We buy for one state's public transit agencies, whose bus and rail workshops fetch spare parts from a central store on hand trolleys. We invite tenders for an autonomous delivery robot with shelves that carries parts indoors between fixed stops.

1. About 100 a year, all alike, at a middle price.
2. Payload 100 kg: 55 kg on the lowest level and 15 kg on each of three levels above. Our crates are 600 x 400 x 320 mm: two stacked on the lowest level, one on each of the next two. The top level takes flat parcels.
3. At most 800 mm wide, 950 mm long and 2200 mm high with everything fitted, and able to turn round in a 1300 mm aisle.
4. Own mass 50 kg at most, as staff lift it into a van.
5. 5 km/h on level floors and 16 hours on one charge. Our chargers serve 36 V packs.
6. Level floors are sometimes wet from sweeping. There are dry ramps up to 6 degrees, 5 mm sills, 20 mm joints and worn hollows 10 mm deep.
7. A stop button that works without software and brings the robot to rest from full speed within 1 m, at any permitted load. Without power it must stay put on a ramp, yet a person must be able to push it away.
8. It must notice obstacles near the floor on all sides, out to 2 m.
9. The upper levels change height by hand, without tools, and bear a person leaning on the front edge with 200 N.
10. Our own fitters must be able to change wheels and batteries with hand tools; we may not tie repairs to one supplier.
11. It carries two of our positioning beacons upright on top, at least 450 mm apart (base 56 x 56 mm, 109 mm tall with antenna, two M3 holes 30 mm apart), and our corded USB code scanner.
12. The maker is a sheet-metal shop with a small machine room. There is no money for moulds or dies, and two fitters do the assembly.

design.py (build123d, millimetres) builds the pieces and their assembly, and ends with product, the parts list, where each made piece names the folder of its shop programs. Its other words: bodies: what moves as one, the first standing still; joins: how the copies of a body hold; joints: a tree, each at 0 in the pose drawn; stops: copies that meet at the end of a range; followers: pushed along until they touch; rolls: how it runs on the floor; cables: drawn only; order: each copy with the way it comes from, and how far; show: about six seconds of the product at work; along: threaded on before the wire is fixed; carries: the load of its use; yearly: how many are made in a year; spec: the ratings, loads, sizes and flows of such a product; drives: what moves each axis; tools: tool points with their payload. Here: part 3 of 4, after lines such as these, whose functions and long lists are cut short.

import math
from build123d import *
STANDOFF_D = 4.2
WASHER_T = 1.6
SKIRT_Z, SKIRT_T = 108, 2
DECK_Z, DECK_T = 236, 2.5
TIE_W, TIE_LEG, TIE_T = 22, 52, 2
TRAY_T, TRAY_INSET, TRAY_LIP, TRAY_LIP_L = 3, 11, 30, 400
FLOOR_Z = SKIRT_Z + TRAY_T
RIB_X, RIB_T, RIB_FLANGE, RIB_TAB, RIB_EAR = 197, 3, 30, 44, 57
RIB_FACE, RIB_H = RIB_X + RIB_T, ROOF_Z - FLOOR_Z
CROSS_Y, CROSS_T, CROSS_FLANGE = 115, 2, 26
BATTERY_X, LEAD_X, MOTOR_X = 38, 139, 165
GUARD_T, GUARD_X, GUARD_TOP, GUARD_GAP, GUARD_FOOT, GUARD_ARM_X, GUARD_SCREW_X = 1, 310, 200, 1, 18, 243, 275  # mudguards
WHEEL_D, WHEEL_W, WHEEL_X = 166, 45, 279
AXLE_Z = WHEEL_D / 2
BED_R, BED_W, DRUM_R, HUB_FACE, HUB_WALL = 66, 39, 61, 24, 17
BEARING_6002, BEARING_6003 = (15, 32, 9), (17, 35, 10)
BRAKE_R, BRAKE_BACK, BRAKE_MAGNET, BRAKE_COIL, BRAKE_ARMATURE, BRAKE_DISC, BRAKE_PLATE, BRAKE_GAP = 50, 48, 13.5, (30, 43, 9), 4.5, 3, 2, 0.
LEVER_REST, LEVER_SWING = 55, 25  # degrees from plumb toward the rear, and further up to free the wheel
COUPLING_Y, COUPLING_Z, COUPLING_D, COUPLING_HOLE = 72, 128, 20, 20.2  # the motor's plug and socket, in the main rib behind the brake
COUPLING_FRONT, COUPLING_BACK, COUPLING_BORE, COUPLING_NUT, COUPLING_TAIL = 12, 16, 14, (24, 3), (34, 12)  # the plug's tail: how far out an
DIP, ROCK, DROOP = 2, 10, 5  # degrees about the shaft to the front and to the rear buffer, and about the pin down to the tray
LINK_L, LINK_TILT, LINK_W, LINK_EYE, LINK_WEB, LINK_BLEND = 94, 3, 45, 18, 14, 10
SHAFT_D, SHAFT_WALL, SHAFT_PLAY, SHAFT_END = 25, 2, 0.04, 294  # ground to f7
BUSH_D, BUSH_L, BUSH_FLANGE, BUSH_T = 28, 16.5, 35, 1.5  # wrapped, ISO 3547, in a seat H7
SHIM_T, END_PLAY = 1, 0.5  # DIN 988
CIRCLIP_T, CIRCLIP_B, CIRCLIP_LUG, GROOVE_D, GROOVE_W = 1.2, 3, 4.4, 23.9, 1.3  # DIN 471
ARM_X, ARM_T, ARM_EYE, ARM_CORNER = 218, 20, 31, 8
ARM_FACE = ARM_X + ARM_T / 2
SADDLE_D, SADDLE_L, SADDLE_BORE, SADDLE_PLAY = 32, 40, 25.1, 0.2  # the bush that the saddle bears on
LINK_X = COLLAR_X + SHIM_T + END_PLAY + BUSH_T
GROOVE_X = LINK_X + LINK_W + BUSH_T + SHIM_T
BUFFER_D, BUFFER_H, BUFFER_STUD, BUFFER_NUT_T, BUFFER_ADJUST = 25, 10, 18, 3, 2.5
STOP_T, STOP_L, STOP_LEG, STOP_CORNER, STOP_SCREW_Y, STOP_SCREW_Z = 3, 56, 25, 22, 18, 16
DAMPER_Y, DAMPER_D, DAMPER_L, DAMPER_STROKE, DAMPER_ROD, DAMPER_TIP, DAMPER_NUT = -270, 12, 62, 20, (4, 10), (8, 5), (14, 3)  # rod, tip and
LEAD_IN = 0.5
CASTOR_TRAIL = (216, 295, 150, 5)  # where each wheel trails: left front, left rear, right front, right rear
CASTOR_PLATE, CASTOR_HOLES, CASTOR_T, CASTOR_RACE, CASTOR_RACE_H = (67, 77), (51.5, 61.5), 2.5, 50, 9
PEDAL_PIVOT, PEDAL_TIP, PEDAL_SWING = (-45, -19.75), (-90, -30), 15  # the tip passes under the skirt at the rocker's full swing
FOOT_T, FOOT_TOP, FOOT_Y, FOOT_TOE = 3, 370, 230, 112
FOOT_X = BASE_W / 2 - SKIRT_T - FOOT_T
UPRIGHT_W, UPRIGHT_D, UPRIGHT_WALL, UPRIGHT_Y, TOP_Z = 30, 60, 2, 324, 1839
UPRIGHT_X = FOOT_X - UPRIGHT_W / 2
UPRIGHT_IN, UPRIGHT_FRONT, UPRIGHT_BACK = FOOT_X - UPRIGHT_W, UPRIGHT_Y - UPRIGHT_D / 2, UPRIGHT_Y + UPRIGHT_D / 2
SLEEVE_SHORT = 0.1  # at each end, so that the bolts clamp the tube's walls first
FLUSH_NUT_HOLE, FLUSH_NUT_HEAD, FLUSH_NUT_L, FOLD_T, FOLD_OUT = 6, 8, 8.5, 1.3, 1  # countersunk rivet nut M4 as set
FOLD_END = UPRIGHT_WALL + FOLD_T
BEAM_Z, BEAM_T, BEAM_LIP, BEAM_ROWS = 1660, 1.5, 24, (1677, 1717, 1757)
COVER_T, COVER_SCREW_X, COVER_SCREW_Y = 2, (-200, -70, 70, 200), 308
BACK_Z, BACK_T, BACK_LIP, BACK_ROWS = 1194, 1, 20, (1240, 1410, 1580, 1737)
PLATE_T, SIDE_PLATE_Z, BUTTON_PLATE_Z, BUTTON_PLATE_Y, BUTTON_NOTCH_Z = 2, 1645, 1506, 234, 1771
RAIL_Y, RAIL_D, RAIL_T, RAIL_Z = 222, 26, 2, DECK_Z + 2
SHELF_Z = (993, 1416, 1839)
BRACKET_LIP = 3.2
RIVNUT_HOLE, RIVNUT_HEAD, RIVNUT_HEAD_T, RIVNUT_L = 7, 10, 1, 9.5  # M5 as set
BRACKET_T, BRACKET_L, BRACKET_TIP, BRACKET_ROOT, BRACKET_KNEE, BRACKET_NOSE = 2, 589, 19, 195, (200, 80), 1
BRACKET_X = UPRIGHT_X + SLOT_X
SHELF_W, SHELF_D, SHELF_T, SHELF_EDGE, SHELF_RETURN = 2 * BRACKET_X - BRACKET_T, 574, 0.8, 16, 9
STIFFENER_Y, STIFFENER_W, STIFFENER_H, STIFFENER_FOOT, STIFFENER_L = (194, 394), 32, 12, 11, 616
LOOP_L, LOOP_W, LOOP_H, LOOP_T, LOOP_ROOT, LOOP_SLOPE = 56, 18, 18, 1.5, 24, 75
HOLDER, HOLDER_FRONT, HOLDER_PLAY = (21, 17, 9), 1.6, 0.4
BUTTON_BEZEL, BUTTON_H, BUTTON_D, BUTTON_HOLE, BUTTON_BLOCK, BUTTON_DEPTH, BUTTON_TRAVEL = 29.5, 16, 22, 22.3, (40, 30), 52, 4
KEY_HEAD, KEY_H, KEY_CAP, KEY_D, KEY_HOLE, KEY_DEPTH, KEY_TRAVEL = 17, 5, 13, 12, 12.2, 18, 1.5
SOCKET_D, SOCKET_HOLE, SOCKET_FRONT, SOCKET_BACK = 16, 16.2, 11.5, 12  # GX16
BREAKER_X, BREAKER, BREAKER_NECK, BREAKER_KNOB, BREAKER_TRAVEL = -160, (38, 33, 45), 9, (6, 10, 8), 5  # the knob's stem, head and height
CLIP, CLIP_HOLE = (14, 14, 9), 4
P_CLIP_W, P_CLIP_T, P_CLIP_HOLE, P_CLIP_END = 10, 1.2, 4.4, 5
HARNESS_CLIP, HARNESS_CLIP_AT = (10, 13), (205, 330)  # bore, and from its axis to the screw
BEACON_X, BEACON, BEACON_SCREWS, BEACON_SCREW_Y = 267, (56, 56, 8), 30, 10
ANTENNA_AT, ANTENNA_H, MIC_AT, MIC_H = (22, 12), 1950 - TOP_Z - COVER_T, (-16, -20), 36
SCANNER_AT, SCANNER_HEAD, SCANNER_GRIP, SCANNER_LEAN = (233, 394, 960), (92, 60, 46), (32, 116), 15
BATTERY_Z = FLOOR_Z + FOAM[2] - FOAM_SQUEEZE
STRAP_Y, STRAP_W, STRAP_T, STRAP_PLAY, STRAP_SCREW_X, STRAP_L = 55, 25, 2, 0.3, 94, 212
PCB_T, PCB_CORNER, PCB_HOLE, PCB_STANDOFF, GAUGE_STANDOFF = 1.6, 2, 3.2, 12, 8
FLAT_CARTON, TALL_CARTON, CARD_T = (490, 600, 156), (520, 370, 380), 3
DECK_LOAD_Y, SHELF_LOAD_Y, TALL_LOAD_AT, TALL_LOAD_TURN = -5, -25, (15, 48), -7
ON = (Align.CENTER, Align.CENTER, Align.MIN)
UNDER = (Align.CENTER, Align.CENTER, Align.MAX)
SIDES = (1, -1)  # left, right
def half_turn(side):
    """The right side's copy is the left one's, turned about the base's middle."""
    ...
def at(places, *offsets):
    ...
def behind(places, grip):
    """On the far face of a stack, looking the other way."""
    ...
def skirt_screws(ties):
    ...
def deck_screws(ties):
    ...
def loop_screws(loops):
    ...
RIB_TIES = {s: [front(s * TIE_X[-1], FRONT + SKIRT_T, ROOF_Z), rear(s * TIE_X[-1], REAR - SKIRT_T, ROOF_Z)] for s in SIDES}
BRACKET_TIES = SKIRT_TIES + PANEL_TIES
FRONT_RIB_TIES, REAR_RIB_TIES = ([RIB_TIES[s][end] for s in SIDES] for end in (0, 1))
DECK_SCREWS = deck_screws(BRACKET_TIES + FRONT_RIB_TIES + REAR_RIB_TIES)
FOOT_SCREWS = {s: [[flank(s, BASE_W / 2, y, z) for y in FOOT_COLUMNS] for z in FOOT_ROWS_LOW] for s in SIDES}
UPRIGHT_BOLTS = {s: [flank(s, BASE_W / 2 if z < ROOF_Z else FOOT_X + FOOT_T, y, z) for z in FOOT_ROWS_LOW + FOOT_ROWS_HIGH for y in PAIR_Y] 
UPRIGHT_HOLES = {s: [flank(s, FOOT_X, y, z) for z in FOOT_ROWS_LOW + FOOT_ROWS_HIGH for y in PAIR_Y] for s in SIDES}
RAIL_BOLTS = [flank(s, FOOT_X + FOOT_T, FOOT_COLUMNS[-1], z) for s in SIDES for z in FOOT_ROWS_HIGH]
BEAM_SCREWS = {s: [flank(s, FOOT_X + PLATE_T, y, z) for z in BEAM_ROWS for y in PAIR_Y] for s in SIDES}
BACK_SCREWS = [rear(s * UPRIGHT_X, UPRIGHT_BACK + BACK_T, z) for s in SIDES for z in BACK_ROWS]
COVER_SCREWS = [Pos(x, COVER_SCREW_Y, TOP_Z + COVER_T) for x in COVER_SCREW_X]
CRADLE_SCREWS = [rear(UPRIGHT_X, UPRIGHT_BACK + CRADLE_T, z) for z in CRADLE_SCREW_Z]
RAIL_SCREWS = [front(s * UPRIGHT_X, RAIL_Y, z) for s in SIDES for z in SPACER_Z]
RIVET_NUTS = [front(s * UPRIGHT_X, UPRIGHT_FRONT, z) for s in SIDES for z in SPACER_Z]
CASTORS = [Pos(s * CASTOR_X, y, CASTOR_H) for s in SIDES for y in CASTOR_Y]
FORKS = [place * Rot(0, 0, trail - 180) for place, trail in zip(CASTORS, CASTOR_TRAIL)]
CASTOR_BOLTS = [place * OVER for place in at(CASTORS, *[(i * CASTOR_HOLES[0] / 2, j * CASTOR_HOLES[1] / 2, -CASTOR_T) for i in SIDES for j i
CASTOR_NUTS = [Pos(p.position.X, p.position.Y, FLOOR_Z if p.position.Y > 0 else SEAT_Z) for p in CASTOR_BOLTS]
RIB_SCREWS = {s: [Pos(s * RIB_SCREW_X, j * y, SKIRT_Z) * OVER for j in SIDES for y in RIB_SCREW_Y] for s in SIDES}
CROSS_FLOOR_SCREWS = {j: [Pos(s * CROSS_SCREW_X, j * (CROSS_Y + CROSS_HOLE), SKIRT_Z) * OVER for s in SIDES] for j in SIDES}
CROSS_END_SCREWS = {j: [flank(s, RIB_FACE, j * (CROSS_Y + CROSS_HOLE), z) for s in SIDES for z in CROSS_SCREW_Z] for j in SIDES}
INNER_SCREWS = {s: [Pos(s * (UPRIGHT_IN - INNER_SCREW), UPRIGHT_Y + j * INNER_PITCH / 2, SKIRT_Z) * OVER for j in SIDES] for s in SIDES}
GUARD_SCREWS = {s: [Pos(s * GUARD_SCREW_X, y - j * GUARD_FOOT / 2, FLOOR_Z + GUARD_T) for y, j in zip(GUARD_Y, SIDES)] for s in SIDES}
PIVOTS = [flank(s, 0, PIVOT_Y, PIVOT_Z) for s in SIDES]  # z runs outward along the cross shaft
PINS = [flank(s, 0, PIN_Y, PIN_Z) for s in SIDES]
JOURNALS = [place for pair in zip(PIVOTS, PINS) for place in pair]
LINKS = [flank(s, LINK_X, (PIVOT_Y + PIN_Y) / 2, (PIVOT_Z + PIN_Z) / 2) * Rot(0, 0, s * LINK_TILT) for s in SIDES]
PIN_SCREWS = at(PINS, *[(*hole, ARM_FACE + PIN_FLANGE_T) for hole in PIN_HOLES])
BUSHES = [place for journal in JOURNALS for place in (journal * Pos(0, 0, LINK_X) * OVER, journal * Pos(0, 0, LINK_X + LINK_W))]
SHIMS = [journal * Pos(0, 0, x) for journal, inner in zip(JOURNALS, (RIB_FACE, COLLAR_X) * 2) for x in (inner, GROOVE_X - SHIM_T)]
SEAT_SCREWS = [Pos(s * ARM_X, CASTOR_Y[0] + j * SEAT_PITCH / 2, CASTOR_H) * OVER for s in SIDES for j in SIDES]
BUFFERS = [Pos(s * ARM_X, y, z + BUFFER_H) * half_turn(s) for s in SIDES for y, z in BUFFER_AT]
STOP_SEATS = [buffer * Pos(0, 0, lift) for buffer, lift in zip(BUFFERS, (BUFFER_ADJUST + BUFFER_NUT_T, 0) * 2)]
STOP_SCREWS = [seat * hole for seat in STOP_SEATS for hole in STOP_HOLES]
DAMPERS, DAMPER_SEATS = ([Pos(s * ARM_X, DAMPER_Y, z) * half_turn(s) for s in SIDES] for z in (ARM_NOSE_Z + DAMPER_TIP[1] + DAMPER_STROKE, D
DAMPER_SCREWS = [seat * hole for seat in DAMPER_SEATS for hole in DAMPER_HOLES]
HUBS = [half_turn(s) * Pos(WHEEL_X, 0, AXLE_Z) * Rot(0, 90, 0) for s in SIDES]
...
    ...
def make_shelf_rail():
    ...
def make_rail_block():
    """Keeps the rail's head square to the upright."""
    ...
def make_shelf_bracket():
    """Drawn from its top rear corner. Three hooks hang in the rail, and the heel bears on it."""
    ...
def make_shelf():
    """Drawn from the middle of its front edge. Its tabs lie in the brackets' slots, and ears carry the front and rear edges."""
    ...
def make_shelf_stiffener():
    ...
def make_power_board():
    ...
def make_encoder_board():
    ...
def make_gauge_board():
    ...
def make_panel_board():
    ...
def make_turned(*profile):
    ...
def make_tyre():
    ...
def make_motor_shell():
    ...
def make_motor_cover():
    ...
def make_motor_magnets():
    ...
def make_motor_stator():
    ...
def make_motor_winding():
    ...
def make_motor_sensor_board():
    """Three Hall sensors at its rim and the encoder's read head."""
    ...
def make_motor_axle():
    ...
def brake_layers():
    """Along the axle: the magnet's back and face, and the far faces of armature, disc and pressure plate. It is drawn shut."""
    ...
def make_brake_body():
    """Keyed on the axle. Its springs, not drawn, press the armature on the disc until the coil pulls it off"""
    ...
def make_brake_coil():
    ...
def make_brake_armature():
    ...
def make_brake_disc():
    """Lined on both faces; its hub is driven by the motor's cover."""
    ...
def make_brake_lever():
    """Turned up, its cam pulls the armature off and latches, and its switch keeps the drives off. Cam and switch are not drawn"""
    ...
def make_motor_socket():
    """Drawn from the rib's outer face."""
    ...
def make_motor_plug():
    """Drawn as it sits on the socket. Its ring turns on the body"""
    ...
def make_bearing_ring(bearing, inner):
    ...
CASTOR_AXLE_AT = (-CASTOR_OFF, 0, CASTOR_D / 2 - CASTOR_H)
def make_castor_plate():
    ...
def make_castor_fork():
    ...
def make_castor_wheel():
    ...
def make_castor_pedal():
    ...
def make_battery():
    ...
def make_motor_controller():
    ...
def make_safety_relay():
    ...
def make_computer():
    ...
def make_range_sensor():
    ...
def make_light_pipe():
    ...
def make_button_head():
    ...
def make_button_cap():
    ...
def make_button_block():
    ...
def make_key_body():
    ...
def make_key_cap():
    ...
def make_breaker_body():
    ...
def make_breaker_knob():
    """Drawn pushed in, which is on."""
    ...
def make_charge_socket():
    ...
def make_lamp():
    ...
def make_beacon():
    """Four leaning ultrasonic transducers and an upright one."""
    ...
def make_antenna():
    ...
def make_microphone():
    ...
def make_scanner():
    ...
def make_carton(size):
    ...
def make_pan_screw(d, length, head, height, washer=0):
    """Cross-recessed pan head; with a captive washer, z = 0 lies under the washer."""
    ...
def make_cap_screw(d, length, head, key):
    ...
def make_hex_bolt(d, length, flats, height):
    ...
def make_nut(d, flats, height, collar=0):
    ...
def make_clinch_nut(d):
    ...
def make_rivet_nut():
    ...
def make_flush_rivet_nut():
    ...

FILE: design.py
def make_grommet(hole, bore, flange, sheet):
    """The quick-fit kind: a flange in front, and a tapered lip that snaps out behind the sheet."""
    hole, bore, flange = hole / 2, bore / 2, flange / 2
    return make_turned((bore, 2), (flange - 1, 2), (flange, 1), (flange, 0), (hole, 0), (hole, -sheet), (hole + GROMMET_LIP, -sheet), (hole - 0.5, -sheet - 2), (bore, -sheet - 2))


def make_hole_plug():
    shank, depth = COUPLING_D / 2, 8.7
    with BuildPart() as plug:
        add(make_turned((0, 1.5), (shank + 1, 1.5), (shank + 2, 1.2), (shank + 2, 0), (shank, 0), (shank, -RIB_T), (shank + 0.45, -RIB_T), (shank - 0.5, -depth), (shank - 1.2, -depth), (shank - 1.2, 0), (0, 0)))
        with Locations((0, 0, -1)), PolarLocations(shank, 6):
            Box(shank, 2, depth, align=UNDER, mode=Mode.SUBTRACT)  # slots between its fingers
    return plug.part


def make_p_clip(bore, reach):
    """Drawn shut; the cable runs along y."""
    axis = (0, bore / 2 + P_CLIP_T)
    with BuildPart() as clip:
        with BuildSketch(Plane.XZ):
            Rectangle(reach + P_CLIP_END, 2 * P_CLIP_T, align=Align.MIN)
            with Locations(axis):
                Circle(bore / 2 + P_CLIP_T)
                Circle(bore / 2, mode=Mode.SUBTRACT)
        extrude(amount=P_CLIP_W / 2, both=True)
        fillet(clip.edges().filter_by(Axis.Z).group_by(Axis.X)[-1], 0.4 * P_CLIP_W)
        with Locations((reach, 0, 0)):
            Hole(P_CLIP_HOLE / 2)
    return clip.part


def make_cable_clip():
    with BuildPart() as clip:
        Box(*CLIP[:2], 1.5, align=UNDER)
        Box(CLIP_HOLE + 3, CLIP[1] / 2, CLIP[2], align=UNDER)
        with Locations(Location((0, 0, CLIP_HOLE / 2 + 1.5 - CLIP[2]), (90, 0, 0))):
            Hole(CLIP_HOLE / 2)
    return clip.part


def make_pivot_bush():
    end = BUSH_T - BUSH_L
    return make_turned((SHAFT_D / 2, end), (BUSH_D / 2 - 0.2, end), (BUSH_D / 2, end + 0.6), (BUSH_D / 2, 0), (BUSH_FLANGE / 2, 0), (BUSH_FLANGE / 2, BUSH_T), (SHAFT_D / 2, BUSH_T))


def make_circlip():
    inner = GROOVE_D / 2
    with BuildPart() as ring:
        with BuildSketch():
            with Locations((0, 0.2 * CIRCLIP_B)):
                Circle(inner + 0.8 * CIRCLIP_B)  # it thins toward its lugs
            with Locations((0, -inner - CIRCLIP_LUG)):
                Rectangle(3 * CIRCLIP_LUG, inner, align=(Align.CENTER, Align.MIN))
            Circle(inner + CIRCLIP_LUG, mode=Mode.INTERSECT)
            Circle(inner, mode=Mode.SUBTRACT)
            Rectangle(CIRCLIP_LUG, SHAFT_D, align=(Align.CENTER, Align.MAX), mode=Mode.SUBTRACT)
            with Locations(*[(i * CIRCLIP_LUG, -inner - 1.5) for i in SIDES]):
                Circle(1, mode=Mode.SUBTRACT)
        extrude(amount=CIRCLIP_T)
    return ring.part


def make_bump_stop():
    with BuildPart() as stop:
        Cylinder(BUFFER_D / 2, BUFFER_H, align=UNDER)
        fillet(stop.edges().sort_by(Axis.Z)[0], 2)
        Cylinder(6 / 2, BUFFER_STUD, align=ON)
    return stop.part


def make_damper_body():
    """Threaded from end to end. Its piston, valves and return spring are not drawn"""
    d, guided = DAMPER_ROD
    with BuildPart() as body:
        Cylinder(DAMPER_D / 2, DAMPER_L, align=ON)
        chamfer(body.edges().filter_by(GeomType.CIRCLE), LEAD_IN)
        Cylinder(d / 2 + 0.05, guided + DAMPER_STROKE, align=ON, mode=Mode.SUBTRACT)
    return body.part


def make_damper_rod():
    """Drawn from the body's face, right out."""
    (d, guided), (tip_d, tip_h) = DAMPER_ROD, DAMPER_TIP
    with BuildPart() as rod:
        with Locations((0, 0, -DAMPER_STROKE)):
            Cylinder(tip_d / 2, tip_h, align=UNDER)
            fillet(rod.edges().sort_by(Axis.Z)[0], tip_h / 2)
            Cylinder(d / 2, DAMPER_STROKE + guided, align=ON)
    return rod.part


# ---------------------------------------------------------------- fasteners by the piece that holds them
SKIRT_SCREWS = skirt_screws(BRACKET_TIES + FRONT_RIB_TIES + REAR_RIB_TIES)
CHASSIS_SCREWS = [p for s in SIDES for p in RIB_SCREWS[s] + CROSS_FLOOR_SCREWS[s] + CROSS_END_SCREWS[s]]
FEET_SCREWS = [p for s in SIDES for row in FOOT_SCREWS[s] for p in row]
M6_NUTS = {"Floor tray-1": behind(STRAP_SCREWS, STRAP_T + TRAY_T) + behind(FOOT_SCREWS[1][0] + FOOT_SCREWS[-1][0], SKIRT_T + FOOT_T + TRAY_T)}
M4_NUTS = {"Floor tray-1": behind(DRIVER_SCREWS + RELAY_SCREWS, 3 + TRAY_T) + behind(loop_screws(SKIRT_LOOPS[:2]), LOOP_T + SKIRT_T + TRAY_T) + behind(GUARD_SCREWS[1] + GUARD_SCREWS[-1], GUARD_T + TRAY_T),
           "Skirt-1": behind(loop_screws(SKIRT_LOOPS[2:]), LOOP_T + SKIRT_T),
           "Top beam-1": behind(BEAM_SCREWS[1] + BEAM_SCREWS[-1], PLATE_T + UPRIGHT_W + BEAM_T) + behind(COVER_SCREWS, COVER_T + BEAM_T) + behind(CLIP_SCREWS, 2 * P_CLIP_T + BEAM_T)
           + behind(SHIELD_SCREWS, 2 * BEAM_T)}
for n, s in enumerate(SIDES, 1):
    M4_NUTS[f"Foot plate-{n}"] = behind(loop_screws([FOOT_LOOPS[n - 1]]), LOOP_T + SKIRT_T + FOOT_T)
    M4_NUTS[f"Damper bracket-{n}"] = behind(DAMPER_SCREWS[2 * n - 2:2 * n], RIB_T + STOP_T)
    M6_NUTS[f"Main rib-{n}"] = behind(RIB_SCREWS[s], TRAY_T + RIB_T) + behind(skirt_screws(RIB_TIES[s]), SKIRT_T + RIB_T) + behind(deck_screws(RIB_TIES[s]), DECK_T + RIB_T)
    M6_NUTS[f"Cross rib-{n}"] = behind(CROSS_FLOOR_SCREWS[s], TRAY_T + CROSS_T) + behind(CROSS_END_SCREWS[s], RIB_T + CROSS_T)
    M6_NUTS[f"Foot plate-{n}"] = behind(FOOT_SCREWS[s][1], SKIRT_T + FOOT_T)
    M6_NUTS[f"Inner foot-{n}"] = behind(UPRIGHT_HOLES[s], UPRIGHT_W + FOOT_T) + behind(INNER_SCREWS[s], TRAY_T + FOOT_T)
for n in range(1, len(BUFFERS) + 1):
    M6_NUTS[f"Stop bracket-{n}"] = behind(STOP_SCREWS[2 * n - 2:2 * n], RIB_T + STOP_T)
for n, tie in enumerate(BRACKET_TIES, 1):
    M6_NUTS[f"Angle bracket-{n}"] = behind(skirt_screws([tie]), SKIRT_T + TIE_T) + behind(deck_screws([tie]), DECK_T + TIE_T)
FITTED = {
    "Clinch nut M6": M6_NUTS,
    "Clinch nut M4": M4_NUTS,
    "Long standoff": {"Floor tray-1": at(TRAY_POSTS, (0, 0, -PCB_STANDOFF))},
    "Short standoff": {"Skirt-1": GAUGE_POSTS[:4], "Rear panel-1": GAUGE_POSTS[4:], "Top beam-1": at(PANEL_POSTS, (0, 0, -GAUGE_STANDOFF))},
    "Computer standoff": {"Top beam-1": at(COMPUTER_POSTS, (0, 0, -GAUGE_STANDOFF))},
    "Rivet nut": {"Left upright-1": RIVET_NUTS[:4], "Right upright-1": RIVET_NUTS[4:]},
    "Flush rivet nut": {"Left upright-1": FLUSH_NUTS[1], "Right upright-1": FLUSH_NUTS[-1]},
    "Crush sleeve": {"Left upright-1": behind(UPRIGHT_HOLES[1], SLEEVE_SHORT), "Right upright-1": behind(UPRIGHT_HOLES[-1], SLEEVE_SHORT)},
    "Beam sleeve": {"Left upright-1": behind(BEAM_SCREWS[1], PLATE_T + SLEEVE_SHORT), "Right upright-1": behind(BEAM_SCREWS[-1], PLATE_T + SLEEVE_SHORT)},
    "Red light pipe": {"Skirt-1": at(GAUGES[:2], LIGHTS[0]), "Rear panel-1": at(GAUGES[2:], LIGHTS[0])},
    "Green light pipe": {"Skirt-1": at(GAUGES[:2], *LIGHTS[1:]), "Rear panel-1": at(GAUGES[2:], *LIGHTS[1:])},
    "Base grommet": {"Main rib-1": RIB_PORTS[1], "Main rib-2": RIB_PORTS[-1][:1], "Inner foot-1": [MAST_PORT]},
    "Hole plug": {"Main rib-1": BLANKS[:1], "Main rib-2": BLANKS[1:]},
    "Bay grommet": {"Cross rib-1": CROSS_PORTS[1], "Cross rib-2": CROSS_PORTS[-1][::3]},
    "Beam grommet": {"Top beam-1": BEAM_GROMMETS},
    "Scanner grommet": {"Top beam-1": [SCANNER_PORT]},
}
PLACES = {name: [place for places in hosts.values() for place in places] for name, hosts in FITTED.items()}

PLACES.update({
    "Chassis screw": CHASSIS_SCREWS,
    "Stop screw": STOP_SCREWS,
    "Damper screw": DAMPER_SCREWS,
    "Inner foot screw": INNER_SCREWS[1] + INNER_SCREWS[-1],
    "Strap screw": STRAP_SCREWS,
    "Skirt screw": SKIRT_SCREWS,
    "Foot screw": FEET_SCREWS,
    "Deck screw": DECK_SCREWS,
    "Upright bolt": UPRIGHT_BOLTS[1] + UPRIGHT_BOLTS[-1],
    "Rail bolt": RAIL_BOLTS,
    "Rail nut": behind(RAIL_BOLTS, FOOT_T + UPRIGHT_W),
    "Rail screw": RAIL_SCREWS,
    "Castor bolt": CASTOR_BOLTS,
    "Castor nut": CASTOR_NUTS,
    "Pin screw": PIN_SCREWS,
    "Rocker plate screw": SEAT_SCREWS,
    "Guard screw": GUARD_SCREWS[1] + GUARD_SCREWS[-1] + SHIELD_SCREWS,
    "Cap screw": CAP_SCREWS,
    "Beam screw": BEAM_SCREWS[1] + BEAM_SCREWS[-1],
    "Controller screw": DRIVER_SCREWS,
    "Relay screw": RELAY_SCREWS,
    "Board screw": at(TRAY_POSTS + PANEL_POSTS, (0, 0, PCB_T)) + at(GAUGE_POSTS, (0, 0, GAUGE_STANDOFF + PCB_T)),
    "Computer screw": at(COMPUTER_POSTS, (0, 0, PCB_T)),
    "Beacon screw": behind(at(BEACONS, *BEACON_HOLES), COVER_T),
    "Sensor screw": at(SENSORS, *SENSOR_SCREWS),
    "Base loop screw": loop_screws(SKIRT_LOOPS + FOOT_LOOPS),
    "Mast loop screw": loop_screws(MAST_LOOPS + BACK_LOOPS),
    "Panel screw": BACK_SCREWS + CRADLE_SCREWS,
    "Cover screw": COVER_SCREWS,
    "Clip screw": CLIP_SCREWS,
    "Shelf screw": SHELF_SCREWS,
    "Shelf nut": behind(SHELF_SCREWS, BRACKET_T + SHELF_T),
    "Strap loop": LOOPS,
    "Key body": KEYS[:3],
    "Key nut": behind(KEYS, PLATE_T),
})

if __name__ == "__main__":
    main_rib, cross_rib, pad, angle, loop = make_main_rib(), make_cross_rib(), make_castor_pad(), make_angle_bracket(), make_strap_loop()
    arm, pin, link, rocker_plate, cap, stop_bracket = make_rocker_arm(), make_rocker_pin(), make_rocker_link(), make_rocker_plate(), make_axle_cap(), make_stop_bracket()
    damper_bracket, damper, damper_rod, damper_nut, lock_nut = make_damper_bracket(), make_damper_body(), make_damper_rod(), make_nut(DAMPER_D, *DAMPER_NUT), make_nut(6, 10, BUFFER_NUT_T)
    saddle_bush, shim, circlip = make_ring(SADDLE_D, SADDLE_BORE, SADDLE_L), make_ring(BUSH_FLANGE, SHAFT_D, SHIM_T), make_circlip()
    foot, inner_foot = make_foot_plate(), make_inner_foot()
    sleeve, beam_sleeve, rail_sleeve, spacer = make_crush_sleeve(), make_beam_sleeve(), make_rail_sleeve(), make_rail_spacer()
    rail, block, bracket, shelf, stiffener = make_shelf_rail(), make_rail_block(), make_shelf_bracket(), make_shelf(), make_shelf_stiffener()
    holder, sensor, gauge, pipe, strap = make_sensor_holder(), make_range_sensor(), make_gauge_board(), make_light_pipe(), make_battery_strap()
    tyre, shell, cover, magnets = make_tyre(), make_motor_shell(), make_motor_cover(), make_motor_magnets()
    axle, stator, winding, hall = make_motor_axle(), make_motor_stator(), make_motor_winding(), make_motor_sensor_board()
    encoder_ring = make_ring(64, 52, 2)
    brake_body, brake_coil, armature, brake_disc, magnet_face = make_brake_body(), make_brake_coil(), make_brake_armature(), make_brake_disc(), brake_layers()[1]
    lever, motor_socket, socket_nut, motor_plug = make_brake_lever(), make_motor_socket(), make_nut(COUPLING_D, *COUPLING_NUT), make_motor_plug()
    small_inner, small_outer, large_inner, large_outer = (make_bearing_ring(size, inner) for size in (BEARING_6002, BEARING_6003) for inner in (True, False))
    small_seats, large_seats = at(HUBS, (0, 0, HUB_WALL - BEARING_6002[2])), at(HUBS, (0, 0, 1 - HUB_FACE))
    plate, fork, wheel, pedal = make_castor_plate(), make_castor_fork(), make_castor_wheel(), make_castor_pedal()
    battery, foam, end_foam, controller = make_battery(), make_battery_pad(), make_battery_end_pad(), make_motor_controller()
    lamp, beacon, antenna = make_lamp(), make_beacon(), make_antenna()
    head, button, contacts, key, key_cap, key_nut = make_button_head(), make_button_cap(), make_button_block(), make_key_body(), make_key_cap(), make_nut(KEY_D, 14, 3)
    bush, bump_stop, clip, flat_carton = make_pivot_bush(), make_bump_stop(), make_cable_clip(), make_carton(FLAT_CARTON)
    m6_short, m6_long = make_pan_screw(6, 14, 12, 4.6, WASHER_T), make_pan_screw(6, 45, 12, 4.6, WASHER_T)
    m4x8, m4x10, m4x12, m4x40 = (make_pan_screw(4, length, 8, 3.1) for length in (8, 10, 12, 40))
    m3, m3x8, m2_5, st2_2 = make_pan_screw(3, 6, 5.6, 2.4), make_pan_screw(3, 8, 5.6, 2.4), make_pan_screw(2.5, 6, 5, 2.1), make_pan_screw(2.2, 9.5, 4.2, 1.8)
    rail_screw, pin_screw, cap_screw, plate_screw = make_cap_screw(5, 90, 8.5, 4), make_cap_screw(6, 20, 10, 5), make_cap_screw(8, 30, 13, 6), make_cap_screw(8, 20, 13, 6)
    castor_bolt = make_hex_bolt(8, 25, 13, 5.3)
    nut_3, nut_6, nut_8 = make_nut(3, 5.5, 2.4, 1.6), make_nut(6, 10, 5.2, 1.8), make_nut(8, 13, 6.8, 2.4)
    clinch_6, clinch_4, rivet_nut, flush_nut = make_clinch_nut(6), make_clinch_nut(4), make_rivet_nut(), make_flush_rivet_nut()
    long_post, short_post, computer_post = make_ring(STANDOFF_D, 3, PCB_STANDOFF), make_ring(STANDOFF_D, 3, GAUGE_STANDOFF), make_ring(STANDOFF_D, 2.5, GAUGE_STANDOFF)
    base_grommet, bay_grommet, beam_grommet, hole_plug = make_grommet(*BASE_GROMMET), make_grommet(*BAY_GROMMET), make_grommet(*BEAM_GROMMET), make_hole_plug()

    assembly = Compound(children=[
        Location() * make_floor_tray(),  # Floor tray-1
        *[half_turn(s) * Pos(RIB_X, 0, FLOOR_Z) * main_rib for s in SIDES],  # Main rib
        *[half_turn(s) * Pos(0, CROSS_Y, FLOOR_Z) * cross_rib for s in SIDES],  # Cross rib
        Location() * make_skirt(),  # Skirt-1
        Location() * make_rear_panel(),  # Rear panel-1
        Location() * make_deck(),  # Deck-1
        *[place * angle for place in BRACKET_TIES],  # Angle bracket
        *[place * loop for place in LOOPS],  # Strap loop
        *[place * pad for place in CASTORS[1::2]],  # Castor pad
        *[place * plate for place in CASTORS],  # Castor plate
        *[place * fork for place in FORKS],  # Castor fork
        *[place * wheel for place in FORKS],  # Castor wheel
        *[place * pedal for place in FORKS],  # Castor pedal
        PIVOTS[0] * make_cross_shaft(),  # Cross shaft-1
        *[Pos(s * ARM_X, 0, 0) * arm for s in SIDES],  # Rocker arm
        *[place * pin for place in at(PINS, (0, 0, ARM_FACE))],  # Rocker pin
        *[place * link for place in LINKS],  # Rocker link
        *[place * saddle_bush for place in at(PIVOTS, (0, 0, RIB_FACE + SHIM_T))],  # Saddle bush
        *[place * bush for place in BUSHES],  # Pivot bush
        *[place * shim for place in SHIMS],  # Shim ring
        *[place * circlip for place in at(JOURNALS, (0, 0, GROOVE_X + GROOVE_W - CIRCLIP_T))],  # Shaft circlip
        *[place * half_turn(s) * rocker_plate for s, place in zip(SIDES, CASTORS[::2])],  # Rocker plate
        *[Pos(s * ARM_X, 0, CAP_Z) * cap for s in SIDES],  # Axle cap
        *[place * stop_bracket for place in STOP_SEATS],  # Stop bracket
        *[place * bump_stop for place in BUFFERS],  # Bump stop
        *[place * nut_6 for place in at(STOP_SEATS, (0, 0, STOP_T))],  # Bump stop nut
        *[place * lock_nut for place in behind(STOP_SEATS[::2], BUFFER_NUT_T)],  # Setting nut
        *[place * damper_bracket for place in DAMPER_SEATS],  # Damper bracket
        *[place * damper for place in DAMPERS],  # Damper body
        *[place * damper_rod for place in DAMPERS],  # Damper rod
        *[place * damper_nut for place in at(DAMPER_SEATS, (0, 0, -DAMPER_NUT[1]), (0, 0, STOP_T))],  # Damper nut
        *[place * m4x10 for place in DAMPER_SCREWS],  # Damper screw
        Location() * make_left_mudguard(),  # Left mudguard-1
        Location() * make_right_mudguard(),  # Right mudguard-1
        *[place * axle for place in HUBS],  # Motor axle
        *[place * stator for place in HUBS],  # Motor stator
        *[place * winding for place in HUBS],  # Motor winding
        *[place * hall for place in HUBS],  # Motor Hall board
        *[place * small_inner for place in small_seats],  # Shell bearing inner ring
        *[place * small_outer for place in small_seats],  # Shell bearing outer ring
        *[place * large_inner for place in large_seats],  # Cover bearing inner ring
        *[place * large_outer for place in large_seats],  # Cover bearing outer ring
        *[place * magnets for place in HUBS],  # Motor rotor
        *[place * shell for place in HUBS],  # Motor shell
        *[place * cover for place in HUBS],  # Motor cover
        *[place * encoder_ring for place in at(HUBS, (0, 0, -BED_W / 2 - 2))],  # Encoder ring
        *[place * tyre for place in HUBS],  # Tyre
        *[place * brake_body for place in HUBS],  # Brake body
        *[place * brake_coil for place in at(HUBS, (0, 0, magnet_face - BRAKE_COIL[2]))],  # Brake coil
        *[place * armature for place in at(HUBS, (0, 0, magnet_face + BRAKE_GAP))],  # Brake armature
        *[place * brake_disc for place in HUBS],  # Brake disc
        *[place * lever for place in LEVERS],  # Brake lever
        *[place * motor_socket for place in COUPLINGS],  # Motor socket
        *[place * socket_nut for place in COUPLINGS],  # Motor socket nut
        *[place * motor_plug for place in COUPLINGS],  # Motor plug
        *[place * hole_plug for place in BLANKS],  # Hole plug
        *[place * foam for place in FOAM_PADS],  # Battery pad
        *[place * end_foam for place in END_PADS],  # Battery end pad
        *[Pos(-s * BATTERY_X, 0, BATTERY_Z) * battery for s in SIDES],  # Battery
        *[Pos(0, s * STRAP_Y, FLOOR_Z) * strap for s in SIDES],  # Battery strap
        *[place * controller for place in DRIVERS],  # Motor controller
        RELAY_PLACE * make_safety_relay(),  # Safety relay-1
        POWER_PLACE * make_power_board(),  # Power board-1
        ENCODER_PLACE * make_encoder_board(),  # Encoder board-1
        *[place * gauge for place in at(GAUGES, (0, 0, -GAUGE_STANDOFF - PCB_T))],  # Gauge board
        *[place * pipe for place in PLACES["Red light pipe"]],  # Red light pipe
        *[place * pipe for place in PLACES["Green light pipe"]],  # Green light pipe
        *[place * holder for place in at(SENSORS, (0, 0, -SKIRT_T))],  # Sensor holder
        *[place * sensor for place in at(SENSORS, (0, 0, -SKIRT_T - HOLDER_FRONT))],  # Range sensor
        *[Pos(s * (FOOT_X + FOOT_T / 2), 0, 0) * foot for s in SIDES],  # Foot plate
        *[Pos(s * UPRIGHT_IN, UPRIGHT_Y, FLOOR_Z) * half_turn(s) * inner_foot for s in SIDES],  # Inner foot
        Pos(UPRIGHT_X, UPRIGHT_Y, FLOOR_Z) * make_left_upright(),  # Left upright-1
        Pos(-UPRIGHT_X, UPRIGHT_Y, FLOOR_Z) * make_right_upright(),  # Right upright-1
        *[place * sleeve for place in PLACES["Crush sleeve"]],  # Crush sleeve
        *[place * beam_sleeve for place in PLACES["Beam sleeve"]],  # Beam sleeve
        Pos(0, UPRIGHT_FRONT, BEAM_Z) * make_top_beam(),  # Top beam-1
        Pos(0, UPRIGHT_Y, TOP_Z) * make_beam_cover(),  # Beam cover-1
        Pos(0, UPRIGHT_BACK, BACK_Z) * make_back_panel(),  # Back panel-1
        Pos(FOOT_X, 0, 0) * make_button_plate(),  # Button plate-1
        Pos(-FOOT_X, 0, 0) * make_side_plate(),  # Side plate-1
        Location() * make_button_guard(),  # Button guard-1
        PANEL_PLACE * make_panel_board(),  # Panel board-1
        COMPUTER_PLACE * make_computer(),  # Computer-1
        *[place * beacon for place in BEACONS],  # Beacon
        *[place * antenna for place in at(BEACONS, (*ANTENNA_AT, BEACON[2]))],  # Antenna
        BEACONS[0] * Pos(*MIC_AT, BEACON[2]) * make_microphone(),  # Beacon microphone-1
        *[place * head for place in BUTTONS],  # Button head
        BUTTONS[0] * button,  # Green button-1
        BUTTONS[1] * button,  # Red stop button-1
        *[place * contacts for place in BUTTONS],  # Button contact block
        *[place * key for place in KEYS[:3]],  # Key body
        KEYS[0] * key_cap,  # Blue button-1
        *[place * key_cap for place in KEYS[1:3]],  # Black button
        *[place * key_nut for place in PLACES["Key nut"][:3]],  # Key nut
        KEYS[3] * key,  # Power switch body-1
        KEYS[3] * key_cap,  # Power switch button-1
        PLACES["Key nut"][3] * key_nut,  # Power switch nut-1
        SOCKET * make_charge_socket(),  # Charging socket-1
        SOCKET * Pos(0, 0, SKIRT_T) * make_nut(SOCKET_D, 18, 2),  # Charging socket nut-1
        BREAKER_PLACE * make_breaker_body(),  # Breaker body-1
        BREAKER_PLACE * make_breaker_knob(),  # Breaker knob-1
        BREAKER_PLACE * Pos(0, 0, SKIRT_T) * key_nut,  # Breaker nut-1
        Pos(FOOT_X, UPRIGHT_BACK, SCANNER_AT[2]) * make_scanner_cradle(),  # Scanner cradle-1
        Pos(*SCANNER_AT) * make_scanner(),  # Code scanner-1
        *[Pos(s * UPRIGHT_X, RAIL_Y, RAIL_Z) * rail for s in SIDES],  # Shelf rail
        *[place * rail_sleeve for place in behind(RAIL_BOLTS, FOOT_T + RAIL_T)],  # Rail sleeve
        *[place * spacer for place in behind(RAIL_SCREWS, RAIL_T)],  # Rail spacer
        *[place * half_turn(s) * block for s, place in zip(SIDES, RIVET_NUTS[3::4])],  # Rail block
        *[Pos(s * BRACKET_X, RAIL_Y, z + BRACKET_LIP) * bracket for z in SHELF_Z for s in SIDES],  # Shelf bracket
        *[place * shelf for place in SHELVES],  # Shelf
        *[place * stiffener for place in at(SHELVES, *[(0, y, -SHELF_T) for y in STIFFENER_Y])],  # Shelf stiffener
        *[place * lamp for place in LAMPS],  # Warning lamp
        *[place * clip for place in CLIPS],  # Cable clip
        HARNESS_PLACE * make_p_clip(*HARNESS_CLIP),  # Harness clip-1
        *[Pos(0, DECK_LOAD_Y, DECK_Z + k * FLAT_CARTON[2]) * flat_carton for k in range(4)],  # Flat carton
        *[Pos(0, SHELF_LOAD_Y, SHELF_Z[0] + k * FLAT_CARTON[2]) * Rot(0, 0, 90) * flat_carton for k in range(2)],  # Flat carton
        Location((*TALL_LOAD_AT, SHELF_Z[1]), (0, 0, TALL_LOAD_TURN)) * make_carton(TALL_CARTON),  # Tall carton-1
        *[place * base_grommet for place in PLACES["Base grommet"]],  # Base grommet
        *[place * bay_grommet for place in PLACES["Bay grommet"]],  # Bay grommet
        *[place * beam_grommet for place in BEAM_GROMMETS],  # Beam grommet
        SCANNER_PORT * make_grommet(*SCANNER_GROMMET),  # Scanner grommet-1
        *[place * clinch_6 for place in PLACES["Clinch nut M6"]],  # Clinch nut M6
        *[place * clinch_4 for place in PLACES["Clinch nut M4"]],  # Clinch nut M4
        *[place * rivet_nut for place in PLACES["Rivet nut"]],  # Rivet nut
        *[place * flush_nut for place in PLACES["Flush rivet nut"]],  # Flush rivet nut
        *[place * long_post for place in PLACES["Long standoff"]],  # Long standoff
        *[place * short_post for place in PLACES["Short standoff"]],  # Short standoff
        *[place * computer_post for place in PLACES["Computer standoff"]],  # Computer standoff
        *[place * m6_short for place in PLACES["Chassis screw"]],  # Chassis screw
        *[place * m6_short for place in PLACES["Stop screw"]],  # Stop screw
        *[place * m6_short for place in PLACES["Inner foot screw"]],  # Inner foot screw
        *[place * m6_short for place in PLACES["Strap screw"]],  # Strap screw
        *[place * m6_short for place in PLACES["Skirt screw"]],  # Skirt screw

        *[place * m6_short for place in PLACES["Foot screw"]],  # Foot screw
        *[place * m6_short for place in PLACES["Deck screw"]],  # Deck screw
        *[place * m6_long for place in PLACES["Upright bolt"]],  # Upright bolt
        *[place * m6_long for place in PLACES["Rail bolt"]],  # Rail bolt
        *[place * nut_6 for place in PLACES["Rail nut"]],  # Rail nut
        *[place * rail_screw for place in PLACES["Rail screw"]],  # Rail screw
        *[place * castor_bolt for place in PLACES["Castor bolt"]],  # Castor bolt
        *[place * nut_8 for place in PLACES["Castor nut"]],  # Castor nut
        *[place * pin_screw for place in PLACES["Pin screw"]],  # Pin screw
        *[place * plate_screw for place in PLACES["Rocker plate screw"]],  # Rocker plate screw
        *[place * m4x8 for place in PLACES["Guard screw"]],  # Guard screw
        *[place * cap_screw for place in PLACES["Cap screw"]],  # Cap screw
        *[place * m4x40 for place in PLACES["Beam screw"]],  # Beam screw
        *[place * m4x10 for place in PLACES["Controller screw"]],  # Controller screw
        *[place * m4x10 for place in PLACES["Relay screw"]],  # Relay screw
        *[place * m3 for place in PLACES["Board screw"]],  # Board screw
        *[place * m3 for place in PLACES["Beacon screw"]],  # Beacon screw
        *[place * m2_5 for place in PLACES["Computer screw"]],  # Computer screw
        *[place * m4x10 for place in PLACES["Base loop screw"]],  # Base loop screw
        *[place * m4x12 for place in PLACES["Mast loop screw"]],  # Mast loop screw
        *[place * m4x12 for place in PLACES["Panel screw"]],  # Panel screw
        *[place * m4x8 for place in PLACES["Cover screw"]],  # Cover screw
        *[place * m4x8 for place in PLACES["Clip screw"]],  # Clip screw
        *[place * m3x8 for place in PLACES["Shelf screw"]],  # Shelf screw
        *[place * nut_3 for place in PLACES["Shelf nut"]],  # Shelf nut
        *[place * st2_2 for place in PLACES["Sensor screw"]],  # Sensor screw
    ])


# ---------------------------------------------------------------- the product
ALUMINIUM, MILD_STEEL = "aluminium 5052-H32", "mild steel S235"
STRONG_STEEL = "structural steel S355"  # S355MC, the grade for cold forming
BLACK, WHITE, ZINC = "black paint", "white paint", "zinc steel"
HUB_MOTOR = "hub motor 6.5 inch, brushless direct drive, 36 V 350 W, Hall sensors and encoder, with spring-applied brake 22 N m, 24 V 12 W coil for overexcitation, and latching release lever with switch"
CASTOR = "plate castor, swivelling, total brake with raised pedal, grey rubber wheel 75 x 25, 60 kg"
BUTTON = "industrial push button 22 mm, momentary, chrome bezel, 2 NO + 2 NC with positive opening"
KEY = "panel push button 12 mm, momentary, domed, 2 A"
SWITCH = "panel push switch 12 mm, latching, 48 V 2 A"
BEACON_UNIT = "ultrasonic beacon 915 MHz, 5 V 0.5 W, with antenna and two brass inserts M3"
GX16 = "charging socket GX16, 3 pins, 125 V 7 A, with nut"
BREAKER_UNIT = "push-pull circuit breaker and isolator, 2 poles, 80 V DC 16 A, threaded neck 12 mm, with nut"
DAMPER = "hydraulic damper M12 x 1, stroke 20, 20 N per mm/s up to its relief valve's 200 N, return spring 4 N, with two lock nuts"
COUPLING = "sealed panel socket M20 x 1, keyed, 3 contacts 48 V 25 A and 12 for signals, with nut"
MADE = {
    "Floor tray": (ALUMINIUM, BLACK), "Main rib": (ALUMINIUM, "aluminium"), "Cross rib": (ALUMINIUM, "aluminium"), "Castor pad": (ALUMINIUM, "aluminium"),
    "Skirt": (ALUMINIUM, BLACK), "Rear panel": (ALUMINIUM, BLACK), "Deck": (ALUMINIUM, BLACK), "Angle bracket": (ALUMINIUM, "aluminium"), "Strap loop": (MILD_STEEL, ZINC),
    "Sensor holder": ("PA12", "black plastic"), "Battery pad": ("foam", "black foam"), "Battery end pad": ("foam", "black foam"), "Battery strap": (ALUMINIUM, "aluminium"),
    "Rocker arm": ("aluminium 6061-T6", "aluminium"), "Rocker pin": ("aluminium 6061-T6", "aluminium"), "Rocker link": ("aluminium 6061-T6", "aluminium"),
    "Rocker plate": (ALUMINIUM, "aluminium"), "Axle cap": ("steel C45", ZINC), "Damper bracket": (ALUMINIUM, "aluminium"),
    "Cross shaft": ("stainless steel 304", "stainless steel"), "Stop bracket": (STRONG_STEEL, ZINC), "Left mudguard": (ALUMINIUM, "aluminium"), "Right mudguard": (ALUMINIUM, "aluminium"),
    "Foot plate": (ALUMINIUM, BLACK), "Inner foot": (ALUMINIUM, BLACK), "Left upright": ("aluminium 6063-T6", "aluminium"), "Right upright": ("aluminium 6063-T6", "aluminium"),
    "Crush sleeve": ("aluminium 6061-T6", "aluminium"), "Beam sleeve": ("aluminium 6061-T6", "aluminium"), "Rail sleeve": ("aluminium 6061-T6", "aluminium"),
    "Rail spacer": ("aluminium 6061-T6", "aluminium"),
    "Top beam": (ALUMINIUM, "aluminium"), "Beam cover": (ALUMINIUM, BLACK), "Back panel": (ALUMINIUM, "aluminium"), "Button plate": (ALUMINIUM, "aluminium"),
    "Button guard": (ALUMINIUM, "aluminium"), "Side plate": (ALUMINIUM, "aluminium"), "Scanner cradle": (ALUMINIUM, "aluminium"),
    "Shelf rail": (STRONG_STEEL, WHITE), "Rail block": ("PETG", "#b4b4cc plastic"),
    "Shelf bracket": (STRONG_STEEL, WHITE), "Shelf": (STRONG_STEEL, WHITE), "Shelf stiffener": (MILD_STEEL, WHITE),
    "Power board": ("FR4", "green plastic"), "Encoder board": ("FR4", "green plastic"), "Gauge board": ("FR4", "green plastic"), "Panel board": ("FR4", "green plastic"),
}


def thread(male, d, pitch, start, end, x=0, y=0):
    return {"male": male, "d": d, "pitch": pitch, "from": [x, y, start], "to": [x, y, end]}


def bought(name, material, finish, grams, *threads, **more):
    return {"bought": name, "material": material, "finish": finish, "grams": grams, **({"threads": list(threads)} if threads else {}), **more}


def sems(length, grams):
    return bought(f"pan head screw M6 x {length} with captive washer and locking patch", ZINC, ZINC, grams, thread(True, 6, 1, 0, WASHER_T - length))


def grommet(hole, bore, _, sheet):
    return bought(f"quick-fit rubber grommet for a {hole} mm hole, {hole} x {bore}, {sheet} mm panel", "rubber", "black rubber", hole / 10)


PIECES = {name: {"folder": name.lower().replace(" ", "_"), "material": material, "finish": finish} for name, (material, finish) in MADE.items()}
PIECES.update({
    "Motor axle": bought(HUB_MOTOR, "steel", "steel", 120), "Motor stator": bought(HUB_MOTOR, "steel", "blackened steel", 950),
    "Motor winding": bought(HUB_MOTOR, "copper", "copper", 330), "Motor Hall board": bought(HUB_MOTOR, "FR4", "green plastic", 6),
    "Shell bearing inner ring": bought(HUB_MOTOR, "steel", "steel", 10), "Shell bearing outer ring": bought(HUB_MOTOR, "steel", "steel", 20),
    "Cover bearing inner ring": bought(HUB_MOTOR, "steel", "steel", 13), "Cover bearing outer ring": bought(HUB_MOTOR, "steel", "steel", 26),
    "Motor rotor": bought(HUB_MOTOR, "steel", "nickel", 610), "Motor shell": bought(HUB_MOTOR, "aluminium", "aluminium", 440, inside=BLACK),
    "Motor cover": bought(HUB_MOTOR, "aluminium", "black paint", 110), "Encoder ring": bought(HUB_MOTOR, "ferrite", "black plastic", 8),
    "Tyre": bought(HUB_MOTOR, "rubber", "black rubber", 350),
    "Brake body": bought(HUB_MOTOR, "steel", "blackened steel", 775), "Brake coil": bought(HUB_MOTOR, "copper", "copper", 190),
    "Brake armature": bought(HUB_MOTOR, "steel", "steel", 128), "Brake disc": bought(HUB_MOTOR, "aluminium", "aluminium", 50),
    "Brake lever": bought(HUB_MOTOR, "steel", "blackened steel", 42),
    "Motor socket": bought(COUPLING, "PA6", "black plastic", 18, thread(True, COUPLING_D, 1, 0, COUPLING_FRONT)),
    "Motor socket nut": bought(COUPLING, "brass", "nickel", 4.5, thread(False, COUPLING_D, 1, 0, COUPLING_NUT[1])),
    "Motor plug": bought("sealed right-angle plug M20 x 1, keyed, 3 contacts 48 V 25 A and 12 for signals, moulded on the motor's lead", "PA6", "black plastic", 22,
                         thread(False, COUPLING_D, 1, COUPLING_NUT[1] + 0.5, COUPLING_FRONT)),
    "Hole plug": bought("hole plug 20 mm, flat head 24, panel 0.8 to 3.2", "PA6", "black plastic", 1.2, flexible=True),
    "Castor plate": bought(CASTOR, ZINC, ZINC, 153), "Castor fork": bought(CASTOR, ZINC, ZINC, 232),
    "Castor wheel": bought(CASTOR, "rubber", "#8c9094 plastic", 92), "Castor pedal": bought(CASTOR, ZINC, ZINC, 39),
    "Pivot bush": bought("flanged composite bush 25 x 28 x 16.5, flange 35", "mild steel strip with sintered bronze and PTFE lining", "tin-plated steel", 19.4),
    "Saddle bush": bought("plain polymer bush 25 x 32 x 40", "acetal (POM)", "white plastic", 17.5),
    "Shim ring": bought("shim ring 25 x 35 x 1, steel, DIN 988", "steel strip, cold rolled", "steel", 3.7),
    "Shaft circlip": bought("shaft circlip DIN 471 25 x 1.2, groove 23.9 x 1.3", "spring steel", "blackened spring steel", 1.8),
    "Bump stop": bought("rubber buffer 25 x 10, 70 Shore A, stud M6 x 18", "rubber", "black rubber", 16, thread(True, 6, 1, 0, BUFFER_STUD)),
    "Damper body": bought(DAMPER, "steel", "blackened steel", 36, thread(True, DAMPER_D, 1, 0, DAMPER_L)), "Damper rod": bought(DAMPER, "steel", "chrome", 4),
    "Damper nut": bought(DAMPER, "steel", "blackened steel", 1.4, thread(False, DAMPER_D, 1, 0, DAMPER_NUT[1])),
    "Battery": bought("lithium-ion battery pack 10S4P, 36 V 12 Ah, 30 A, with protection board, thermistor and webbing handle", "PVC", "#1e6fd0 plastic", 2100),
    "Motor controller": bought("brushless motor controller 36 V, 15 A, 25 A peak, with position hold, a stop input, two-channel safe torque off and a brake contact", "aluminium", "aluminium", 220),
    "Safety relay": bought("safety relay 12 V 2 W, PL e, two channels with cross-short detection and monitored start, force-guided contacts: 2 instant, 2 delayed 1.1 s", "PA6", "#e6c41e plastic", 200),
    "Computer": bought("single-board computer 85 x 56, 5 V 4 W, with heat sink", "FR4", "green plastic", 50),
    "Range sensor": bought("time-of-flight range sensor module VL53L1X, 4 m, 5 V 0.1 W", "FR4", "dark green plastic", 1),
    "Red light pipe": bought("snap-in light pipe 4 x 6, red", "PC", "#70101c plastic", 0.2, flexible=True),
    "Green light pipe": bought("snap-in light pipe 4 x 6, green", "PC", "#20d070 plastic", 0.2, flexible=True),
    "Beacon": bought(BEACON_UNIT, "ABS", "black plastic", 50, *[thread(False, 3, 0.5, 0, 6, x, y) for x, y in BEACON_HOLES]),
    "Antenna": bought(BEACON_UNIT, "TPE", "black plastic", 9), "Beacon microphone": bought(BEACON_UNIT, "ABS", "black plastic", 2),
    "Warning lamp": bought("LED lamp module, amber, 3 LEDs, 12 V 0.7 W, sealed, self-adhesive, with its lead at the back", "PC", "#ffa028 plastic", 8),
    "Button head": bought(BUTTON, "zinc", "chrome", 35, thread(True, BUTTON_D, 1.5, -1, -14)),
    "Green button": bought(BUTTON, "PC", "#1e9a64 plastic", 3), "Red stop button": bought(BUTTON, "PC", "#c8322d plastic", 3),
    "Button contact block": bought(BUTTON, "PA6", "black plastic", 35, thread(False, BUTTON_D, 1.5, -PLATE_T, -15)),
    "Key body": bought(KEY, "PA6", "black plastic", 4, thread(True, KEY_D, 0.75, 0, -12)), "Key nut": bought(KEY, "brass", "nickel", 1, thread(False, KEY_D, 0.75, 0, 3)),
    "Blue button": bought(KEY, "PC", "#1e46b4 plastic", 1), "Black button": bought(KEY, "PC", "black plastic", 1),
    "Power switch body": bought(SWITCH, "PA6", "black plastic", 4, thread(True, KEY_D, 0.75, 0, -12)), "Power switch button": bought(SWITCH, "PC", "#c8322d plastic", 1),
    "Power switch nut": bought(SWITCH, "brass", "nickel", 1, thread(False, KEY_D, 0.75, 0, 3)),
    "Charging socket": bought(GX16, "zinc", "nickel", 12, thread(True, SOCKET_D, 1, 0, SOCKET_FRONT)), "Charging socket nut": bought(GX16, "brass", "nickel", 1.4, thread(False, SOCKET_D, 1, 0, 2)),
    "Breaker body": bought(BREAKER_UNIT, "PA6", "black plastic", 130, thread(True, KEY_D, 0.75, 0, BREAKER_NECK)), "Breaker knob": bought(BREAKER_UNIT, "PA6", "black plastic", 2),
    "Breaker nut": bought(BREAKER_UNIT, "brass", "nickel", 1, thread(False, KEY_D, 0.75, 0, 3)),
    "Code scanner": bought("hand-held code scanner, USB, 5 V 1 W", "ABS", "black plastic", 140),
    "Flat carton": bought("carton 600 x 490 x 156", "card", "#b98c5a paint", 450, prop=True), "Tall carton": bought("carton 520 x 370 x 380", "card", "#9c8870 paint", 500, prop=True),
    "Base grommet": grommet(*BASE_GROMMET), "Bay grommet": grommet(*BAY_GROMMET), "Beam grommet": grommet(*BEAM_GROMMET), "Scanner grommet": grommet(*SCANNER_GROMMET),
    "Cable clip": bought("self-adhesive cable clip 14 x 14 for 4 mm", "PA6", "white plastic", 0.6),
    "Rivet nut": bought("blind rivet nut M5, flat head, sheet 0.5-3, steel", ZINC, ZINC, 2, thread(False, 5, 0.8, -FOLD_END, -RIVNUT_L), set=True),
    "Flush rivet nut": bought("blind rivet nut M4, countersunk head, sheet 1.5-3.5, steel", ZINC, ZINC, 1.2, thread(False, 4, 0.7, -FOLD_END, -FLUSH_NUT_L), set=True),
    "Harness clip": bought("nylon P-clip 10 mm, 10 wide, M4, black", "PA6", "black plastic", 0.9),
    **{f"{name} screw": sems(14, 6) for name in ("Chassis", "Stop", "Inner foot", "Strap", "Skirt", "Foot", "Deck")}, "Upright bolt": sems(45, 12), "Rail bolt": sems(45, 12),
    # These clamp less than a diameter of metal, too little to keep their preload by stretch, so they are bought with the lock on the thread
    **{name: {"bought": f"{standard} with locking patch DIN 267-28"} for name, standard in {
        "Rocker plate screw": "ISO4762 M8x20", "Guard screw": "ISO7045 M4x8", "Base loop screw": "ISO7045 M4x10", "Cover screw": "ISO7045 M4x8"}.items()},
    **{name: {"bought": standard} for name, standard in {
        "Clinch nut M6": "CLINCH M6", "Clinch nut M4": "CLINCH M4", "Long standoff": "STANDOFF M3x12", "Short standoff": "STANDOFF M3x8", "Computer standoff": "STANDOFF M2.5x8",
        "Bump stop nut": "ISO7040 M6", "Shelf nut": "ISO10511 M3", "Rail nut": "ISO7040 M6", "Castor nut": "ISO7040 M8",
        "Castor bolt": "ISO4017 M8x25", "Rail screw": "ISO4762 M5x90", "Pin screw": "ISO4762 M6x20", "Cap screw": "ISO4762 M8x30", "Beam screw": "ISO7045 M4x40",
        "Controller screw": "ISO7045 M4x10", "Relay screw": "ISO7045 M4x10", "Board screw": "ISO7045 M3x6", "Beacon screw": "ISO7045 M3x6", "Computer screw": "ISO7045 M2.5x6",
        "Mast loop screw": "ISO7045 M4x12", "Panel screw": "ISO7045 M4x12", "Clip screw": "ISO7045 M4x8",
        "Setting nut": "ISO4035 M6", "Damper screw": "ISO7045 M4x10", "Shelf screw": "ISO7045 M3x8", "Sensor screw": "TAPPING 2.2x9.5"}.items()},
})

UP, DOWN, FORE, AFT = [0, 0, 1], [0, 0, -1], [0, -1, 0], [0, 1, 0]
HANDS = {1: "left", -1: "right"}
CORNERS = [f"{hand} {end}" for hand in HANDS.values() for end in ("front", "rear")]


def copies(name, first, last=None):
    return [f"{name}-{n}" for n in range(first, (last or first) + 1)]


def share(name, n, each):
    """The copies that belong to the n-th of several like groups."""
    return copies(name, each * (n - 1) + 1, each * n)


def point(place, *offset):
    return [round(value, 3) for value in (place * Pos(*offset or (0, 0, 0))).position]


def way(place, direction=UP):
    return [round(value, 5) for value in (place * Pos(*direction)).position - place.position]


def fitted_in(host):
    """What is pressed or buttoned into a piece, as (name, number)."""
    return [(name, n) for name, hosts in FITTED.items() for n, owner in enumerate([owner for owner, places in hosts.items() for _ in places], 1) if owner == host]


# Bodies and joints
AXLE_PARTS = ("Motor axle", "Motor stator", "Motor winding", "Motor Hall board", "Shell bearing inner ring", "Cover bearing inner ring", "Brake body", "Brake coil", "Brake armature")
WHEEL_PARTS = ("Motor shell", "Motor rotor", "Motor cover", "Encoder ring", "Tyre", "Shell bearing outer ring", "Cover bearing outer ring", "Brake disc")
PUSHED = {"green button": ("Green button-1", BUTTONS[0], BUTTON_TRAVEL), "red button": ("Red stop button-1", BUTTONS[1], BUTTON_TRAVEL),
          "blue button": ("Blue button-1", KEYS[0], KEY_TRAVEL), "black button": ("Black button-1", KEYS[1], KEY_TRAVEL),
          "reset button": ("Black button-2", KEYS[2], KEY_TRAVEL), "power switch": ("Power switch button-1", KEYS[3], KEY_TRAVEL)}
BODIES, JOINTS, STOPS, FOLLOWERS, DRIVES = {"frame": ["Floor tray-1"]}, [], [], [], []
TRAILING = {f"{corner} swivel": (90 - trail + 180) % 360 - 180 for corner, trail in zip(CORNERS, CASTOR_TRAIL)}
for n, (s, hand) in enumerate(HANDS.items(), 1):
    BODIES[f"{hand} link"] = [f"Rocker link-{n}"] + share("Pivot bush", n, 4)
    BODIES[f"{hand} rocker"] = [f"{name}-{n}" for name in ("Rocker arm", "Rocker pin", "Rocker plate", "Axle cap", *AXLE_PARTS)] + [f"Shaft circlip-{2 * n}"]
    BODIES[f"{hand} rocker"] += share("Cap screw", n, 2) + share("Shim ring", 2 * n, 2) + share("Pin screw", n, 4) + share("Rocker plate screw", n, 2)
    BODIES[f"{hand} rocker"] += [f"Castor plate-{2 * n - 1}"] + share("Castor bolt", 2 * n - 1, 4) + share("Castor nut", 2 * n - 1, 4)
    BODIES[f"{hand} wheel"] = [f"{name}-{n}" for name in WHEEL_PARTS]
    BODIES[f"{hand} brake lever"] = [f"Brake lever-{n}"]
    BODIES[f"{hand} damper rod"] = [f"Damper rod-{n}"]
    JOINTS += [{"name": f"{hand} suspension", "type": "hinge", "on": "frame", "moves": f"{hand} link", "at": point(PIVOTS[n - 1], 0, 0, LINK_X + LINK_W / 2), "axis": [1, 0, 0],
                "range": [-DIP, ROCK], "holds_by": "load"},
               {"name": f"{hand} droop", "type": "hinge", "on": f"{hand} link", "moves": f"{hand} rocker", "at": point(PINS[n - 1], 0, 0, LINK_X + LINK_W / 2), "axis": [1, 0, 0],
                "range": [-DROOP, 0], "holds_by": "load"},
               {"name": f"{hand} damper", "type": "slide", "on": "frame", "moves": f"{hand} damper rod", "at": point(DAMPERS[n - 1]), "axis": UP, "range": [0, DAMPER_STROKE]},
               {"name": f"{hand} wheel", "type": "hinge", "on": f"{hand} rocker", "moves": f"{hand} wheel", "at": [s * WHEEL_X, 0, AXLE_Z], "axis": [1, 0, 0]},
               {"name": f"{hand} brake release", "type": "hinge", "on": f"{hand} rocker", "moves": f"{hand} brake lever", "at": point(LEVERS[n - 1]), "axis": [1, 0, 0],
                "range": [0, LEVER_SWING], "holds_by": [f"Brake lever-{n}", f"Brake body-{n}"]}]
    STOPS += [{"joint": f"{hand} suspension", "at": end, "between": [f"Rocker arm-{n}", buffer]} for end, buffer in zip((-DIP, ROCK), share("Bump stop", n, 2))]
    STOPS += [{"joint": f"{hand} droop", "at": end, "between": [f"Rocker arm-{n}", stop]} for end, stop in ((-DROOP, "Floor tray-1"), (0, f"Saddle bush-{n}"))]
    FOLLOWERS += [{"joint": f"{hand} damper", "between": [f"Damper rod-{n}", f"Rocker arm-{n}"], "toward": -1}]
    # The speed is the controller's limit of 5 km/h. With the full load each wheel needs 11.1 N m on 10 degrees and 14.4 on 13:
    # the motor gives that for the length of a ramp, and the brake holds 1.5 times the larger.
    DRIVES += [{"joint": f"{hand} wheel", "by": [f"Motor stator-{n}", f"Motor rotor-{n}"], "rated": 8, "peak": 20, "speed": 960, "brake": True}]
for n, (corner, place) in enumerate(zip(CORNERS, FORKS), 1):
    BODIES.update({f"{corner} {part}": [f"Castor {name}-{n}"] for part, name in (("fork", "fork"), ("castor wheel", "wheel"), ("pedal", "pedal"))})
    JOINTS += [{"name": f"{corner} swivel", "type": "hinge", "on": corner.replace("front", "rocker") if "front" in corner else "frame", "moves": f"{corner} fork",
                "at": point(place, 0, 0, -CASTOR_RACE_H), "axis": UP},
               {"name": f"{corner} castor", "type": "hinge", "on": f"{corner} fork", "moves": f"{corner} castor wheel", "at": point(place, *CASTOR_AXLE_AT), "axis": way(place, AFT)},
               {"name": f"{corner} brake", "type": "hinge", "on": f"{corner} fork", "moves": f"{corner} pedal", "at": point(place, PEDAL_PIVOT[0], 0, PEDAL_PIVOT[1]), "axis": way(place, FORE),
                "range": [0, PEDAL_SWING], "holds_by": [f"Castor pedal-{n}", f"Castor fork-{n}"]}]
for name, (copy, place, travel) in PUSHED.items():  # their springs and the power switch's latch are inside the bought units
    BODIES[name] = [copy]
    JOINTS += [{"name": name, "type": "slide", "on": "frame", "moves": name, "at": point(place), "axis": way(place, DOWN), "range": [0, travel]}]
BODIES["breaker"] = ["Breaker knob-1"]
JOINTS += [{"name": "breaker", "type": "slide", "on": "frame", "moves": "breaker", "at": point(BREAKER_PLACE), "axis": AFT, "range": [0, BREAKER_TRAVEL], "holds_by": ["Breaker knob-1", "Breaker body-1"]}]

# Joins
# Clinch nuts and standoffs are pressed until the sheet flows into their groove, and rivet nuts are upset behind the wall
# The sleeves and the cross shaft are set in with retaining compound
HELD_BY = {name: "snap" if "grommet" in name or "pipe" in name or "plug" in name else "stake" if "rivet nut" in name.lower() else "glue" if "sleeve" in name else "press" for name in FITTED}
HOSTS = sorted({host for hosts in FITTED.values() for host in hosts})
JOINS = [[f"{name}-{n}", host, HELD_BY[name]] for host in HOSTS for name, n in fitted_in(host)]
JOINS += [[sleeve, f"Shelf rail-{n}", "glue"] for n in (1, 2) for sleeve in share("Rail sleeve", n, 3)] + [["Cross shaft-1", f"Main rib-{n}", "glue"] for n in (1, 2)]
JOINS += [[bush, f"Rocker link-{n}", "press"] for n in (1, 2) for bush in share("Pivot bush", n, 4)]
